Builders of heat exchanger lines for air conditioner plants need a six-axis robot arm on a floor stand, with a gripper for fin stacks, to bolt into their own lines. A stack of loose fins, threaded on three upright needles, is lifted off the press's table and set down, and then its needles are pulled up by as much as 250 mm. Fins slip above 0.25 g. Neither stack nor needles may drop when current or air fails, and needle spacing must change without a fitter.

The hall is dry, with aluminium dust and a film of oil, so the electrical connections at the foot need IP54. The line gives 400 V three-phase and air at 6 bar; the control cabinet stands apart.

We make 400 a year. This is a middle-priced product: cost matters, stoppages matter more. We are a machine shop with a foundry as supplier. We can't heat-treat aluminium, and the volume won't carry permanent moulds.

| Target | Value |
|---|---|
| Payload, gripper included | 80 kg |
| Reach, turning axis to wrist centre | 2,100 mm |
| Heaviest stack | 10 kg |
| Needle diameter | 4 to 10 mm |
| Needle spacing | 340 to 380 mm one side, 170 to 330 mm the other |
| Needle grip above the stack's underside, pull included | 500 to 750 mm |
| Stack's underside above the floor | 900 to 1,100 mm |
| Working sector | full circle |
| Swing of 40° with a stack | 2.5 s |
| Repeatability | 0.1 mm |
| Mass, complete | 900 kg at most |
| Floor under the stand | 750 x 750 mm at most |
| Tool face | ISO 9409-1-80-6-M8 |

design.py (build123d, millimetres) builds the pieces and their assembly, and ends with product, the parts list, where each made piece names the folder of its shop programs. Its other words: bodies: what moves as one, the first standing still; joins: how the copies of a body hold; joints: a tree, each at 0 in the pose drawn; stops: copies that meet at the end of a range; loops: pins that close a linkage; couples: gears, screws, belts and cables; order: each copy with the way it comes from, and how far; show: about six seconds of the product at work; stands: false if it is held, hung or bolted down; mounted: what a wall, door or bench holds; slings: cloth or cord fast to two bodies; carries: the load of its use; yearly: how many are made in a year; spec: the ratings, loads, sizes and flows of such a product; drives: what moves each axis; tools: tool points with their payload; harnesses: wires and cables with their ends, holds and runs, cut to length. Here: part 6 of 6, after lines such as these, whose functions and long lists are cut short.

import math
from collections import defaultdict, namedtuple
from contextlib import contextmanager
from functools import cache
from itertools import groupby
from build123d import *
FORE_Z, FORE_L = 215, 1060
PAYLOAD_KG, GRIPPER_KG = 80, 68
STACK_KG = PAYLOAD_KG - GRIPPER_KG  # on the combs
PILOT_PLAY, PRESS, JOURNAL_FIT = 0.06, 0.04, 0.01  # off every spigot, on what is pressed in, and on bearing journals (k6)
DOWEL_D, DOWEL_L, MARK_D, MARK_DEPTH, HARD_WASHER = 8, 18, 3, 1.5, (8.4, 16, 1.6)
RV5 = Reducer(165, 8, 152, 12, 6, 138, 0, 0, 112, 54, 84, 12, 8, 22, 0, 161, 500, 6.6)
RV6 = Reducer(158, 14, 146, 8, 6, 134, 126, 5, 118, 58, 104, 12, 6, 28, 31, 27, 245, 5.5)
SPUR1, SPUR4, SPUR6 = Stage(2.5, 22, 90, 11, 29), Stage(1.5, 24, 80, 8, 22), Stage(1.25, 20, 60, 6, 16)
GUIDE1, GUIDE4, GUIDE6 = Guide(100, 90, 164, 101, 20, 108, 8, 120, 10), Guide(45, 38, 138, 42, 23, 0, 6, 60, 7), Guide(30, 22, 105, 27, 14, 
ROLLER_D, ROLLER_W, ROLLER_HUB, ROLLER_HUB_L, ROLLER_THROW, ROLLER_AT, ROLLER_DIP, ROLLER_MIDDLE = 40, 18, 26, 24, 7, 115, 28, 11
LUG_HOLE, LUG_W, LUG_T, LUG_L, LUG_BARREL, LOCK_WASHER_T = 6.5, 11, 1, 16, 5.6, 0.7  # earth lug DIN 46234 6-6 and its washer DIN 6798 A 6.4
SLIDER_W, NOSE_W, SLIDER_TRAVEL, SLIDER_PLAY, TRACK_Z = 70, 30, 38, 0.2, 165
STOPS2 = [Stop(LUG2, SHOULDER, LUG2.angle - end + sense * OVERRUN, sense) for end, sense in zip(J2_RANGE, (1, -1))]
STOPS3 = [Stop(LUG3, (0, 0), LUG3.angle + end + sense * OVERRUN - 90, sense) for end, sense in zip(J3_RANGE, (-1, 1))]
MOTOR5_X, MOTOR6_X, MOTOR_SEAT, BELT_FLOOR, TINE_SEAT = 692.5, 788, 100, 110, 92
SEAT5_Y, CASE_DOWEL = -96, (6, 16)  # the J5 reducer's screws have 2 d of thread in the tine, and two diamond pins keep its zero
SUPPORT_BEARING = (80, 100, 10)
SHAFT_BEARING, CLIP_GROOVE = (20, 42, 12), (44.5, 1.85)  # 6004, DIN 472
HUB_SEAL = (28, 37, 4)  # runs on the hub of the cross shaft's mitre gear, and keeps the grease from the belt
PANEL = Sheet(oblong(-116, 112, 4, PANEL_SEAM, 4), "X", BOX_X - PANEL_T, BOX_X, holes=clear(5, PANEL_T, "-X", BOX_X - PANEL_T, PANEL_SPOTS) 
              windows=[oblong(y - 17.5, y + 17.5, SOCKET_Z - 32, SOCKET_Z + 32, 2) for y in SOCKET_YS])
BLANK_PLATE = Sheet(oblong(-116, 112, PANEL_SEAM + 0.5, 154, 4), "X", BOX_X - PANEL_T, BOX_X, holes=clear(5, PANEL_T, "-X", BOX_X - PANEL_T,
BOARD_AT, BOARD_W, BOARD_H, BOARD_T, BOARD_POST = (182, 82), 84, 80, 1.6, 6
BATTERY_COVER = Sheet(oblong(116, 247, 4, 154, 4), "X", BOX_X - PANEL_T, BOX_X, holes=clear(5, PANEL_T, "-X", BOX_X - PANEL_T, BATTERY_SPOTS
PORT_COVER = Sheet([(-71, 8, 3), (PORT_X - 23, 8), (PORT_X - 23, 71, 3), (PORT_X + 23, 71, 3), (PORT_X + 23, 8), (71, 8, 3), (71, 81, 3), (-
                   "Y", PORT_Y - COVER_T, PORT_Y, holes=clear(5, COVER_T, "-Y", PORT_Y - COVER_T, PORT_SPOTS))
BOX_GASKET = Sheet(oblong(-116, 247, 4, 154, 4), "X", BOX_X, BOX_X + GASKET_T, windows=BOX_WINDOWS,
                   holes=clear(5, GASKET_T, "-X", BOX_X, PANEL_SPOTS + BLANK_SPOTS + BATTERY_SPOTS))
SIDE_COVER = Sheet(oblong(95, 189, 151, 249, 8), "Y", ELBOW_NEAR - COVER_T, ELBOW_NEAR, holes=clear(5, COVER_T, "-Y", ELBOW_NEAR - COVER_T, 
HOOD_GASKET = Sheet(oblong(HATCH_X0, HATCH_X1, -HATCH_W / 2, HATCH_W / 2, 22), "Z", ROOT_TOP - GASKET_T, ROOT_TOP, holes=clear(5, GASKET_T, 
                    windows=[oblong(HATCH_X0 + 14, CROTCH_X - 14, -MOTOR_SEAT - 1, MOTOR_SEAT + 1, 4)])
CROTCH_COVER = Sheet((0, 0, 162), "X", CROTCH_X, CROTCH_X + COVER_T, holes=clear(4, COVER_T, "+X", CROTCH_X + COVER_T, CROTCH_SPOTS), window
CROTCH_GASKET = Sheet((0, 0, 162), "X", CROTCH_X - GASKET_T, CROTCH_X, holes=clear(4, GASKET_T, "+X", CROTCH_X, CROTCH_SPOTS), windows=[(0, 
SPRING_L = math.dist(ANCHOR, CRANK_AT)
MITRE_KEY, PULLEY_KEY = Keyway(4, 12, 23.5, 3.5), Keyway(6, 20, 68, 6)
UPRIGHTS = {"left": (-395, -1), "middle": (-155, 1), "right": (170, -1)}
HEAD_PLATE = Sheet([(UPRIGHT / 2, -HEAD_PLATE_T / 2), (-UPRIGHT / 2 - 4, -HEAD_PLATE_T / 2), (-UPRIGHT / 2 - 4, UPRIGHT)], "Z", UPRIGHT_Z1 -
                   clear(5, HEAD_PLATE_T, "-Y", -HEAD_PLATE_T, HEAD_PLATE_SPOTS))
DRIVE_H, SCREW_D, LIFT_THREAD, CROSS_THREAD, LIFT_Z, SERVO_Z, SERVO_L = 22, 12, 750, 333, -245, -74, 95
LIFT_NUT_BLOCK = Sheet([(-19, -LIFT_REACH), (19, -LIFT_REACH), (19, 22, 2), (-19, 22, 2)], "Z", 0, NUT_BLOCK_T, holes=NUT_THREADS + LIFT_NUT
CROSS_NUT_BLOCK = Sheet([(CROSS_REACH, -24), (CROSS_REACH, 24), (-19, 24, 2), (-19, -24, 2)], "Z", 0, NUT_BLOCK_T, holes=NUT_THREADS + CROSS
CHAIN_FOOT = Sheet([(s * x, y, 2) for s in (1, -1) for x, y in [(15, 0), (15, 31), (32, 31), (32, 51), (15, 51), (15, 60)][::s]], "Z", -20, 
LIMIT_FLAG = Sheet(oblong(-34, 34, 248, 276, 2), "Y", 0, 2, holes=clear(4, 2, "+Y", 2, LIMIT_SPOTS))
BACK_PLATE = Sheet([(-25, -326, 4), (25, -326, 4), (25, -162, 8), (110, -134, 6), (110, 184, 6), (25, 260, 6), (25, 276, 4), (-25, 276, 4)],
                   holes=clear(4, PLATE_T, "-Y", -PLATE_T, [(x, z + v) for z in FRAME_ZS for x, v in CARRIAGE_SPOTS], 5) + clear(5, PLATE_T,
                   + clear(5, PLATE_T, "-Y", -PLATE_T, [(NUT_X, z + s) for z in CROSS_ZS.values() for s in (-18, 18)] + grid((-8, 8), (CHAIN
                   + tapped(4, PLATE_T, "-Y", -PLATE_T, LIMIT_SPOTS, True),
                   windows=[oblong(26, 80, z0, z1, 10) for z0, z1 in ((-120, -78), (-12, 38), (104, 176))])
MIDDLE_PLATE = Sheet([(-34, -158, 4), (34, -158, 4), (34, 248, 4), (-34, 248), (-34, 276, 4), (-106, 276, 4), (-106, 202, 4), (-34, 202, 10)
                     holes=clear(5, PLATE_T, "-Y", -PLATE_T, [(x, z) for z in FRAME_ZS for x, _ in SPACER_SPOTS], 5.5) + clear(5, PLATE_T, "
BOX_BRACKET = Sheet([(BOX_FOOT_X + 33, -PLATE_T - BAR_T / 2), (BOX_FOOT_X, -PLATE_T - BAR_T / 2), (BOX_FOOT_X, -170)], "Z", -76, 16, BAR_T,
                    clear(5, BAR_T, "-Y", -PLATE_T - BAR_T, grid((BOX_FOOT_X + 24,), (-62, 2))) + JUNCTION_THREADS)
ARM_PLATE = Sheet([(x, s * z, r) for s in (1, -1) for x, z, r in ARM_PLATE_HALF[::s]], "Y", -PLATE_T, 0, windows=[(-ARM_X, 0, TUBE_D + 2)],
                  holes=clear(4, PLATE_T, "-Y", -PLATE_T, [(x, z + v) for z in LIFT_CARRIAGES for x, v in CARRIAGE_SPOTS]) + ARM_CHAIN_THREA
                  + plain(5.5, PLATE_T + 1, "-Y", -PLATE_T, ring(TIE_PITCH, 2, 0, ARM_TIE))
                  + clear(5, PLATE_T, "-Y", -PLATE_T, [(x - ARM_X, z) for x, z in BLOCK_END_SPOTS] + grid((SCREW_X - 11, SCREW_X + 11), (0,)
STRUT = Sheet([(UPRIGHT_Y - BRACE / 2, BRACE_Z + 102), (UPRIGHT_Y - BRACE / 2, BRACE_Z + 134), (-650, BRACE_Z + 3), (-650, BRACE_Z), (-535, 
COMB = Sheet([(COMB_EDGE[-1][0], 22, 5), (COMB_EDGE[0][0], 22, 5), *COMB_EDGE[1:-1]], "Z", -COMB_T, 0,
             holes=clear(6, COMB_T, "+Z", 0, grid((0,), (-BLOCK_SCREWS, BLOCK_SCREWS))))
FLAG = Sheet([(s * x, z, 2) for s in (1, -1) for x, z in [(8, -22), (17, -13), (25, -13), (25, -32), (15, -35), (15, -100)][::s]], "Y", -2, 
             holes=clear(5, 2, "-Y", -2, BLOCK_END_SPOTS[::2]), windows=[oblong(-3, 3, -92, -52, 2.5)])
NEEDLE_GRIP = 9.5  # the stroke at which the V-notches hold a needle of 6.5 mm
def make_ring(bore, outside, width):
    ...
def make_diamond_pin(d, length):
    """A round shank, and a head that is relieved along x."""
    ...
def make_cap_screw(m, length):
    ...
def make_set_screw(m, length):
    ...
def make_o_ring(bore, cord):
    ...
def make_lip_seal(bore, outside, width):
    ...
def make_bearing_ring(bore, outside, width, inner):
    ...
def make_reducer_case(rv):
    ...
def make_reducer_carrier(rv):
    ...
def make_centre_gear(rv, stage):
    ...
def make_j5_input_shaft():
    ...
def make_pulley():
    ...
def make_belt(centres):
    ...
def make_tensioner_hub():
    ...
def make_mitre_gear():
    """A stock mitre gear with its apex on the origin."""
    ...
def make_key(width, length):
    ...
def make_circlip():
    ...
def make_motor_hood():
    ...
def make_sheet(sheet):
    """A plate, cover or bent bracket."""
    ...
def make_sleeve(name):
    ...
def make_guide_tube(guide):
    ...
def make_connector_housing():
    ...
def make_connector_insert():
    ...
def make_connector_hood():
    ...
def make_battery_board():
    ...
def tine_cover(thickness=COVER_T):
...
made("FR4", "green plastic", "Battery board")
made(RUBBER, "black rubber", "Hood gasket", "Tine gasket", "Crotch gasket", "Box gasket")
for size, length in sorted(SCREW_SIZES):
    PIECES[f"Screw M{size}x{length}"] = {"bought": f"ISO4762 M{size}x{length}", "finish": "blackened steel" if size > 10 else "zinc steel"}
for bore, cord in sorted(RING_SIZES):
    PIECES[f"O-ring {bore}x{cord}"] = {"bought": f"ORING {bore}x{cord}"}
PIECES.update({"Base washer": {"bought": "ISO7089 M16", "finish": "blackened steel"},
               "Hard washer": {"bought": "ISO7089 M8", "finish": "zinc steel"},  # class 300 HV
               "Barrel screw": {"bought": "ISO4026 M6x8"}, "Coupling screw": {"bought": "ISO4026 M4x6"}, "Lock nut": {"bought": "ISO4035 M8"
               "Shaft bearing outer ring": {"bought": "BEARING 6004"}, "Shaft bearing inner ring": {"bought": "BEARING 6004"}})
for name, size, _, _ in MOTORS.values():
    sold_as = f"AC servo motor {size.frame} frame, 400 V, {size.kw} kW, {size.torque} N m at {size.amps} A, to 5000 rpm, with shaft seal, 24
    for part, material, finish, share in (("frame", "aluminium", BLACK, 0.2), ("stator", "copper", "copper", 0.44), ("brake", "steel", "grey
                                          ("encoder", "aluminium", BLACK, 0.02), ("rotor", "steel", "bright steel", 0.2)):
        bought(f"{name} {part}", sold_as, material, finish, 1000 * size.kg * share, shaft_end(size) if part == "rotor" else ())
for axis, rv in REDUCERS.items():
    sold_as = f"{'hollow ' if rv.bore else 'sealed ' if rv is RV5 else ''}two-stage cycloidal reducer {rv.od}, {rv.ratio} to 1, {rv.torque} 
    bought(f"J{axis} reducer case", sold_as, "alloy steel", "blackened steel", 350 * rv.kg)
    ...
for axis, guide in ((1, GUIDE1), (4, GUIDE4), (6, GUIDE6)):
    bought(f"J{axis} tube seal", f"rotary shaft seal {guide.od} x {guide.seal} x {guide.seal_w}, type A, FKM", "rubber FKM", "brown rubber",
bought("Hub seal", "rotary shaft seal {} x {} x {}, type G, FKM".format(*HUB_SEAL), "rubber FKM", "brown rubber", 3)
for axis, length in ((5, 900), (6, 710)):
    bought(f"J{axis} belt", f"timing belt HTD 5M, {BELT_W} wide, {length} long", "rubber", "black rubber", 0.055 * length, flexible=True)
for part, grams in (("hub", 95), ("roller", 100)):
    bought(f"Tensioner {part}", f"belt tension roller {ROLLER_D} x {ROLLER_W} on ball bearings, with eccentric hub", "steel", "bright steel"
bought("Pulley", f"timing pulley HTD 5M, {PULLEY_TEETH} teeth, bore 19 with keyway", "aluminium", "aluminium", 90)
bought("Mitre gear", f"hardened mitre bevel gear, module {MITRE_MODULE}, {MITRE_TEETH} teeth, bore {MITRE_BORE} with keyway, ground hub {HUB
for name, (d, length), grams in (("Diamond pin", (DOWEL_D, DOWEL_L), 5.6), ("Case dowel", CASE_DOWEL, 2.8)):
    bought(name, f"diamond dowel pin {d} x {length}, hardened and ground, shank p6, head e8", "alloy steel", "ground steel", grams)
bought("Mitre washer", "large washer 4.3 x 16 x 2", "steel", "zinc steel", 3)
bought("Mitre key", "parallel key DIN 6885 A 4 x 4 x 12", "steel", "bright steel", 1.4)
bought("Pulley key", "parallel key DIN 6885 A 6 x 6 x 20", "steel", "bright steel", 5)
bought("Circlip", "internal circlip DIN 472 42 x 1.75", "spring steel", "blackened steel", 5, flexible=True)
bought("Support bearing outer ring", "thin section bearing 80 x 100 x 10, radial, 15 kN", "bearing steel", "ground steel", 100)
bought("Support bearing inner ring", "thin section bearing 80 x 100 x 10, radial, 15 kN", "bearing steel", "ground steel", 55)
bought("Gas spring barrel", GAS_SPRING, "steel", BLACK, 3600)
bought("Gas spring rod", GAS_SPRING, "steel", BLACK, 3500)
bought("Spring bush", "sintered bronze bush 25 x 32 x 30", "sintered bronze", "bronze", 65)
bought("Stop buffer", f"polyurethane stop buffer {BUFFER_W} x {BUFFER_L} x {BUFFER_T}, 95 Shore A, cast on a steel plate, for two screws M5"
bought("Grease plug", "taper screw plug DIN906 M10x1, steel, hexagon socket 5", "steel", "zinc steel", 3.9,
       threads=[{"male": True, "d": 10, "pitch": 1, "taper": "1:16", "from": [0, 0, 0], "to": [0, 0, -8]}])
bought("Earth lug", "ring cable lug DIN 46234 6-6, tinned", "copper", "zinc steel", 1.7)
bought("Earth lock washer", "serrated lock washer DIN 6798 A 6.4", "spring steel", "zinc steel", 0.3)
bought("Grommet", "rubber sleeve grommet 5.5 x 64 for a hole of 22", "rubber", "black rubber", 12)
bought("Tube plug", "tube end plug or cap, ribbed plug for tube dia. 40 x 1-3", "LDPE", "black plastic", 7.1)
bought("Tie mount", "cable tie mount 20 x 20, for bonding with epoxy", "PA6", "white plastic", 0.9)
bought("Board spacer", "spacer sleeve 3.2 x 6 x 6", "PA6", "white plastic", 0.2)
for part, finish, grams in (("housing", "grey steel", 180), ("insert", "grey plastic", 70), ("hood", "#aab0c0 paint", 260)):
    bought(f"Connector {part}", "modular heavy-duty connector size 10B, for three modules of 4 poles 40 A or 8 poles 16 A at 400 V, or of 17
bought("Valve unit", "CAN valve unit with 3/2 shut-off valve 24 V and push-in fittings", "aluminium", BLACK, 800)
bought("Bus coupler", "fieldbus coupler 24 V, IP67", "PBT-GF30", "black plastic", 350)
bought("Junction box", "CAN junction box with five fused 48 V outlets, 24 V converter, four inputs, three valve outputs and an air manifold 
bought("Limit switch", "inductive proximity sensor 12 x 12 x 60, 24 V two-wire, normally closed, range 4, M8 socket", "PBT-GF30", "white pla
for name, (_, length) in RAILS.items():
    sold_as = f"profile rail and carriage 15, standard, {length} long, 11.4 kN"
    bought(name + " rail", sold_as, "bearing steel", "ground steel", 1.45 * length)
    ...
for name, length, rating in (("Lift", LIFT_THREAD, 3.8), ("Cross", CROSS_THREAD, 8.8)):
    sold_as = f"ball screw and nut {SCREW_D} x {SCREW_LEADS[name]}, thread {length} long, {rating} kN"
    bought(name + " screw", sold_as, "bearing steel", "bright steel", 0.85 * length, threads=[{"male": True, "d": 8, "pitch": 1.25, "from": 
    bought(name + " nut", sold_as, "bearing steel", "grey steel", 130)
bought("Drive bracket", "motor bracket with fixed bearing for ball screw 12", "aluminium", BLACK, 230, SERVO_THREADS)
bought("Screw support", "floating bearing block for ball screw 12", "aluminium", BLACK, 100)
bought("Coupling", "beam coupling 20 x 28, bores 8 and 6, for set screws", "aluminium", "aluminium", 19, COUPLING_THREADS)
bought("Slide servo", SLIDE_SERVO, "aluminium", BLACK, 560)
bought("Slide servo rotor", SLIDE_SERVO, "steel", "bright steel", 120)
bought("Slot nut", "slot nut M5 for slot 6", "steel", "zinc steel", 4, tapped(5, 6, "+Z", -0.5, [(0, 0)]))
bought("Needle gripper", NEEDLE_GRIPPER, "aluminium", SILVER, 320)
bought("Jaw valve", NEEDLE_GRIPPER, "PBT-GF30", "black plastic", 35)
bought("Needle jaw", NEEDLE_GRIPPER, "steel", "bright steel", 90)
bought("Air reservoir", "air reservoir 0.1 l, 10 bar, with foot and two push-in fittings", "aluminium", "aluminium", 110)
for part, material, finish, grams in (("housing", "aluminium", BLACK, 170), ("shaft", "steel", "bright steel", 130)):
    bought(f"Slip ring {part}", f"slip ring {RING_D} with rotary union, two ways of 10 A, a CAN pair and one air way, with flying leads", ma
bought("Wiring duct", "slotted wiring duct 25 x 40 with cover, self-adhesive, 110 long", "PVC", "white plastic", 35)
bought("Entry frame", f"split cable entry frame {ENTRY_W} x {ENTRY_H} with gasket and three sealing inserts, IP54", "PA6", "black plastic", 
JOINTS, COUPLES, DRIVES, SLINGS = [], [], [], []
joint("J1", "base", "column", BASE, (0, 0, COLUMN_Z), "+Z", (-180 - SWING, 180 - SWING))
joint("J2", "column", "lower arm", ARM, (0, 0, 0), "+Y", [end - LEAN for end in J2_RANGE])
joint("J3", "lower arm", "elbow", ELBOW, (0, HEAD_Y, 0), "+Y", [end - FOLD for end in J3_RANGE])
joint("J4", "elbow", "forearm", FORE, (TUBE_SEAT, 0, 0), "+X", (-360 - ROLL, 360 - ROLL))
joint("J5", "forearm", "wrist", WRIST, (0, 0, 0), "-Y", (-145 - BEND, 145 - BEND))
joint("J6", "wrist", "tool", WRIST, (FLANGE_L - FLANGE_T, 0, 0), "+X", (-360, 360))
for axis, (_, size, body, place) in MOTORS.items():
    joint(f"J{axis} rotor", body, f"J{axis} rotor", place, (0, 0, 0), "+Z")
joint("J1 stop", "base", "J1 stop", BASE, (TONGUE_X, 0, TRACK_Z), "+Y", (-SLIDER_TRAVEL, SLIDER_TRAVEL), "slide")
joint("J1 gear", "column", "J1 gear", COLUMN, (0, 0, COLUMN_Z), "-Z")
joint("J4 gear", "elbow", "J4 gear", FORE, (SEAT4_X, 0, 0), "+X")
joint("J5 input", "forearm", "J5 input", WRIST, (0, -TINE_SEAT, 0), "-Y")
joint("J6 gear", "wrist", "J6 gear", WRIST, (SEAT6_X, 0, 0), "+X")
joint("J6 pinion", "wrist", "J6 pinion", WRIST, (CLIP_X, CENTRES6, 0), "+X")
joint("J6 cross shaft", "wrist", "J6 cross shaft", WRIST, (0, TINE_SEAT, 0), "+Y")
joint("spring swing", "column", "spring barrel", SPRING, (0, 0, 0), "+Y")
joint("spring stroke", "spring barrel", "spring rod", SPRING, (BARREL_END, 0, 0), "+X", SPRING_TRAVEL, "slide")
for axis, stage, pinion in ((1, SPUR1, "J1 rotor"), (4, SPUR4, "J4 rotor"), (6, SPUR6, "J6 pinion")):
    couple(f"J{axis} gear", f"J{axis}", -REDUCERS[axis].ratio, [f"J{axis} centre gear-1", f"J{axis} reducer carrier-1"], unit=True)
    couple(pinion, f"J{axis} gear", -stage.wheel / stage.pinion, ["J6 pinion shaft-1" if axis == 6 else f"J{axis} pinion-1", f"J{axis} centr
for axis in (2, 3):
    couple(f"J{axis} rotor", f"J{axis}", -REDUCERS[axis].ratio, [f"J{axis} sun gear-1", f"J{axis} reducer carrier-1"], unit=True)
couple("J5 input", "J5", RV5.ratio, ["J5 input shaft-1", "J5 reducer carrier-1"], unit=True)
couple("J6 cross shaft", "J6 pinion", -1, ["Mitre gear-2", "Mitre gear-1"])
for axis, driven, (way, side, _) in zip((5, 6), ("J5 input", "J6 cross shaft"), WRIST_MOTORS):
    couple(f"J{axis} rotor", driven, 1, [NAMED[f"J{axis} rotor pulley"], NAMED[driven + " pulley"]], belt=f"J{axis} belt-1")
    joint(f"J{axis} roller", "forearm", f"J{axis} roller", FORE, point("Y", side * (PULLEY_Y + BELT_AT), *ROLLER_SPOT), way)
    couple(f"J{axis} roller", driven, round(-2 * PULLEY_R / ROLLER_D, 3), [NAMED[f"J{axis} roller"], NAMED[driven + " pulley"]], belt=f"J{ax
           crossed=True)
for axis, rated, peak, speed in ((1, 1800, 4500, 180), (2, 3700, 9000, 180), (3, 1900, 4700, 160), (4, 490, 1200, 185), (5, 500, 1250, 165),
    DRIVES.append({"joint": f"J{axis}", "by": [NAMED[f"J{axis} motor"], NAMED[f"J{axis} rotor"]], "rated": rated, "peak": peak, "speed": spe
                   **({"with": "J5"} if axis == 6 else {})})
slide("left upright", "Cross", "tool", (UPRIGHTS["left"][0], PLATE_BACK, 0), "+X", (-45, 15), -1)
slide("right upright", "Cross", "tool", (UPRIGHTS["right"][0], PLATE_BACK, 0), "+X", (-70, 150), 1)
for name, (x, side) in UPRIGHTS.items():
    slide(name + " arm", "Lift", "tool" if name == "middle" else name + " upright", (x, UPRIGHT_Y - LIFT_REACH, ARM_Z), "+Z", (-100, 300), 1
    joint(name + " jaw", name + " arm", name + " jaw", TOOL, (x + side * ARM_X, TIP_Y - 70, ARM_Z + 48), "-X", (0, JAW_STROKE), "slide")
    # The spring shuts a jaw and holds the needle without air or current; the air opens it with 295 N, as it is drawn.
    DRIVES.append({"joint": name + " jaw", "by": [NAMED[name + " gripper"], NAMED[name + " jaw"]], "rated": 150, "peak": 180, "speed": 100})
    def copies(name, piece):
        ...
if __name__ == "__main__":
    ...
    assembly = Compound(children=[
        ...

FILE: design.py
        *copies("J6 tube seal", make_lip_seal(GUIDE6.od, GUIDE6.seal, GUIDE6.seal_w)),  # J6 tube seal
        *copies("J6 pinion shaft", make_j6_pinion_shaft()),  # J6 pinion shaft
        *copies("Shaft bearing outer ring", make_bearing_ring(*SHAFT_BEARING, False)),  # Shaft bearing outer ring
        *copies("Shaft bearing inner ring", make_bearing_ring(*SHAFT_BEARING, True)),  # Shaft bearing inner ring
        *copies("Mitre key", make_key(MITRE_KEY.width, MITRE_KEY.length)),  # Mitre key
        *copies("Mitre gear", make_mitre_gear()),  # Mitre gear
        *copies("Mitre washer", make_ring(4.3, 16, 2)),  # Mitre washer
        *copies("Screw M4x12", make_cap_screw(4, 12)),  # Screw M4x12
        *copies("Circlip", make_circlip()),  # Circlip
        *copies("J6 centre gear", make_centre_gear(RV6, SPUR6)),  # J6 centre gear
        *copies("J6 reducer case", make_reducer_case(RV6)),  # J6 reducer case
        *copies("J6 reducer seal", make_lip_seal(RV6.carrier, RV6.carrier + 10, 7)),  # J6 reducer seal
        *copies("J6 reducer carrier", make_reducer_carrier(RV6)),  # J6 reducer carrier
        *copies("O-ring 35x2", make_o_ring(35, 2)),  # O-ring 35x2
        *copies("Tool flange", make_tool_flange()),  # Tool flange
        *copies("J6 guide tube", make_guide_tube(GUIDE6)),  # J6 guide tube
        *copies("Cable funnel", make_cable_funnel()),  # Cable funnel
        *copies("Slip ring stem", make_slip_ring_stem()),  # Slip ring stem
        *copies("J5 input shaft", make_j5_input_shaft()),  # J5 input shaft
        *copies("Case dowel", make_diamond_pin(*CASE_DOWEL)),  # Case dowel
        *copies("O-ring 138x1.5", make_o_ring(138, 1.5)),  # O-ring 138x1.5
        *copies("J5 reducer case", make_reducer_case(RV5)),  # J5 reducer case
        *copies("J5 reducer seal", make_lip_seal(RV5.carrier, RV5.carrier + 10, 7)),  # J5 reducer seal
        *copies("J5 reducer carrier", make_reducer_carrier(RV5)),  # J5 reducer carrier
        *copies("Screw M6x20", make_cap_screw(6, 20)),  # Screw M6x20
        *copies("Screw M8x60", make_cap_screw(8, 60)),  # Screw M8x60
        *copies("Pulley", make_pulley()),  # Pulley
        *copies("Trunnion", make_trunnion()),  # Trunnion
        *copies("Support bearing outer ring", make_bearing_ring(*SUPPORT_BEARING, False)),  # Support bearing outer ring
        *copies("Support bearing inner ring", make_bearing_ring(*SUPPORT_BEARING, True)),  # Support bearing inner ring
        *copies("Bearing spacer", make_sleeve("Bearing spacer")),  # Bearing spacer
        *copies("Hub seal", make_lip_seal(*HUB_SEAL)),  # Hub seal
        *copies("O-ring 52x1.5", make_o_ring(52, 1.5)),  # O-ring 52x1.5
        *copies("Cross shaft", make_cross_shaft()),  # Cross shaft
        *copies("Pulley key", make_key(PULLEY_KEY.width, PULLEY_KEY.length)),  # Pulley key
        *copies("Screw M5x30", make_cap_screw(5, 30)),  # Screw M5x30
        *copies("J5 belt", make_belt(FORE_L - MOTOR5_X)),  # J5 belt
        *copies("Tensioner hub", make_tensioner_hub()),  # Tensioner hub
        *copies("Tensioner roller", make_ring(ROLLER_HUB + 0.08, ROLLER_D, ROLLER_W)),  # Tensioner roller
        *copies("Screw M6x35", make_cap_screw(6, 35)),  # Screw M6x35
        *copies("J6 belt", make_belt(FORE_L - MOTOR6_X)),  # J6 belt
        *copies("Crotch gasket", make_sheet(CROTCH_GASKET)),  # Crotch gasket
        *copies("Crotch cover", make_sheet(CROTCH_COVER)),  # Crotch cover
        *copies("Grommet", make_grommet()),  # Grommet
        *copies("Centring bush", make_sleeve("Centring bush")),  # Centring bush
        *copies("Dowel", make_ring(0, DOWEL_D + JOURNAL_FIT, DOWEL_L)),  # Dowel
        *copies("Diamond pin", make_diamond_pin(DOWEL_D, DOWEL_L)),  # Diamond pin
        *copies("Adapter plate", make_adapter_plate()),  # Adapter plate
        *copies("Frame beam", make_frame_beam()),  # Frame beam
        *copies("Frame post", make_frame_post()),  # Frame post
        *copies("Left rail", make_rail("Left")),  # Left rail
        *copies("Left carriage", make_carriage()),  # Left carriage
        *copies("Screw M4x16", make_cap_screw(4, 16)),  # Screw M4x16
        *copies("Rail stop", make_rail_stop()),  # Rail stop
        *copies("Screw M4x25", make_cap_screw(4, 25)),  # Screw M4x25
        *copies("Drive bracket", make_drive_bracket()),  # Drive bracket
        *copies("Cross screw", make_ball_screw(CROSS_THREAD)),  # Cross screw
        *copies("Cross nut", make_ball_nut()),  # Cross nut
        *copies("Lock nut", make_lock_nut()),  # Lock nut
        *copies("Coupling", make_coupling()),  # Coupling
        *copies("Slide servo", make_slide_servo()),  # Slide servo
        *copies("Slide servo rotor", make_slide_servo_rotor()),  # Slide servo rotor
        *copies("Coupling screw", make_set_screw(4, 6)),  # Coupling screw
        *copies("Cross nut block", make_sheet(CROSS_NUT_BLOCK)),  # Cross nut block
        *copies("Screw M4x20", make_cap_screw(4, 20)),  # Screw M4x20
        *copies("Screw support", make_screw_support()),  # Screw support
        *copies("Screw M5x45", make_cap_screw(5, 45)),  # Screw M5x45
        *copies("Back plate", make_sheet(BACK_PLATE)),  # Back plate
        *copies("Chain foot", make_sheet(CHAIN_FOOT)),  # Chain foot
        *copies("Left chain", make_energy_chain("left")),  # Left chain
        *copies("Screw M4x8", make_cap_screw(4, 8)),  # Screw M4x8
        *copies("Upright", make_upright()),  # Upright
        *copies("Slot nut", make_slot_nut()),  # Slot nut
        *copies("Lift rail", make_rail("Lift")),  # Lift rail
        *copies("Lift carriage", make_carriage()),  # Lift carriage
        *copies("Lift screw", make_ball_screw(LIFT_THREAD)),  # Lift screw
        *copies("Lift nut", make_ball_nut()),  # Lift nut
        *copies("Lift nut block", make_sheet(LIFT_NUT_BLOCK)),  # Lift nut block
        *copies("Arm plate", make_sheet(ARM_PLATE)),  # Arm plate
        *copies("Tube block", make_tube_block()),  # Tube block
        *copies("Upper tube", make_arm_tube(True)),  # Upper tube
        *copies("Tube plug", make_tube_plug()),  # Tube plug
        *copies("Screw M5x35", make_cap_screw(5, 35)),  # Screw M5x35
        *copies("Needle gripper", make_needle_gripper()),  # Needle gripper
        *copies("Needle jaw", make_needle_jaw()),  # Needle jaw
        *copies("Stack feeler", make_sheet(FLAG)),  # Stack feeler
        *copies("Brace beam", make_brace_beam()),  # Brace beam
        *copies("Brace post", make_brace_post()),  # Brace post
        *copies("Brace strut", make_sheet(STRUT)),  # Brace strut
        *copies("Screw M6x12", make_cap_screw(6, 12)),  # Screw M6x12
        *copies("Lower tube", make_arm_tube(False)),  # Lower tube
        *copies("Hanger", make_hanger()),  # Hanger
        *copies("Comb", make_sheet(COMB)),  # Comb
        *copies("Screw M6x90", make_cap_screw(6, 90)),  # Screw M6x90
        *copies("Screw M8x12", make_cap_screw(8, 12)),  # Screw M8x12
        *copies("Chain mast", make_chain_mast()),  # Chain mast
        *copies("Lift chain", make_energy_chain("lift")),  # Lift chain
        *copies("Right rail", make_rail("Right")),  # Right rail
        *copies("Right carriage", make_carriage()),  # Right carriage
        *copies("Right chain", make_energy_chain("right")),  # Right chain
        *copies("Head plate", make_sheet(HEAD_PLATE)),  # Head plate
        *copies("Limit switch", make_limit_switch()),  # Limit switch
        *copies("Screw M3x20", make_cap_screw(3, 20)),  # Screw M3x20
        *copies("Spacer block", make_spacer_block()),  # Spacer block
        *copies("Middle plate", make_sheet(MIDDLE_PLATE)),  # Middle plate
        *copies("Screw M5x40", make_cap_screw(5, 40)),  # Screw M5x40
        *copies("Box bracket", make_sheet(BOX_BRACKET)),  # Box bracket
        *copies("Junction box", make_junction_box()),  # Junction box
        *copies("Earth lug", make_earth_lug()),  # Earth lug
        *copies("Earth lock washer", make_ring(6.4, LUG_W, LOCK_WASHER_T)),  # Earth lock washer
        *copies("Screw M6x10", make_cap_screw(6, 10)),  # Screw M6x10
        *copies("Tie mount", make_tie_mount()),  # Tie mount
        *copies("Connector plate", make_sheet(PANEL)),  # Connector plate
        *copies("Connector housing", make_connector_housing()),  # Connector housing
        *copies("Connector insert", make_connector_insert()),  # Connector insert
        *copies("Connector hood", make_connector_hood()),  # Connector hood
        *copies("Blank plate", make_sheet(BLANK_PLATE)),  # Blank plate
        *copies("Battery cover", make_sheet(BATTERY_COVER)),  # Battery cover
        *copies("Board spacer", make_ring(3.2, 6, BOARD_POST)),  # Board spacer
        *copies("Battery board", make_battery_board()),  # Battery board
        *copies("Screw M3x12", make_cap_screw(3, 12)),  # Screw M3x12
        *copies("Port cover", make_sheet(PORT_COVER)),  # Port cover
        *copies("Side cover", make_sheet(SIDE_COVER)),  # Side cover
        *copies("Hood gasket", make_sheet(HOOD_GASKET)),  # Hood gasket
        *copies("Motor hood", make_motor_hood()),  # Motor hood
        *copies("Tine gasket", make_sheet(tine_gasket())),  # Tine gasket
        *copies("Tine cover", make_sheet(tine_cover())),  # Tine cover
        *copies("Box gasket", make_sheet(BOX_GASKET)),  # Box gasket
        *copies("Entry frame", make_entry_frame()),  # Entry frame
        *copies("Screw M5x25", make_cap_screw(5, 25)),  # Screw M5x25
        *copies("Slip ring housing", make_slip_ring_housing()),  # Slip ring housing
        *copies("Slip ring shaft", make_slip_ring_shaft()),  # Slip ring shaft
        *copies("Air reservoir", make_air_reservoir()),  # Air reservoir
        *copies("Jaw valve", make_jaw_valve()),  # Jaw valve
        *copies("Limit flag", make_sheet(LIMIT_FLAG)),  # Limit flag
        *copies("Wiring duct", make_wiring_duct()),  # Wiring duct
    ])

product = {
    "name": "Six-axis handling robot with fin stack gripper",
    "yearly": 400,
    "pieces": PIECES,
    "bodies": dict(BODIES),
    "joins": JOINS,
    "joints": JOINTS,
    "loops": [{"between": ["spring rod", "lower arm"], "at": spot(SPRING, SPRING_L, 0, 0), "axis": heading(SPRING, "+Y")}],
    "couples": COUPLES,
    "stops": [{"joint": "J1 stop", "at": side * SLIDER_TRAVEL, "between": [f"Stop buffer-{k}", "Base-1"]} for k, side in enumerate((-1, 1), 1)],
    "drives": DRIVES,
    "slings": SLINGS,
    "harnesses": HARNESSES,
    "tools": [{"on": "Tool flange-1", "at": TOOL.position, "payload_kg": PAYLOAD_KG}],
    "carries": [{"on": [f"Comb-{k}" for k in (1, 2, 3)], "newtons": 10 * STACK_KG}],
    "order": STEPS[0],
    "stands": False,
    "mounted": [f"Pedestal foot-{k}" for k in range(1, 5)],  # by sixteen M20 anchors, which belong to the floor
    # With a stack, the gripper stays upright and its tips under 0.25 g.
    "show": [{"move": {name + " jaw": NEEDLE_GRIP for name in UPRIGHTS}, "seconds": 0.6},
             {"move": {"J2": -3, "J3": -14, "J4": 5, "J5": -4, "J6": -17}, "seconds": 1},
             {"move": {"J1": 40}, "seconds": 2},
             {"move": {"J2": 6, "J4": 2, "J5": -2, "J6": -8}, "seconds": 0.8},
             {"move": {name + " arm": 280 for name in UPRIGHTS}, "seconds": 1},
             {"move": {name + " jaw": 0 for name in UPRIGHTS}, "seconds": 0.6},
             {"move": {"J1": 185, "J2": 20, "J3": -38, "J4": -75, "J5": -40, "J6": 47}, "seconds": 2.5}],
    "spec": {"grams": 1000 * (555 + 177 + GRIPPER_KG)},
}
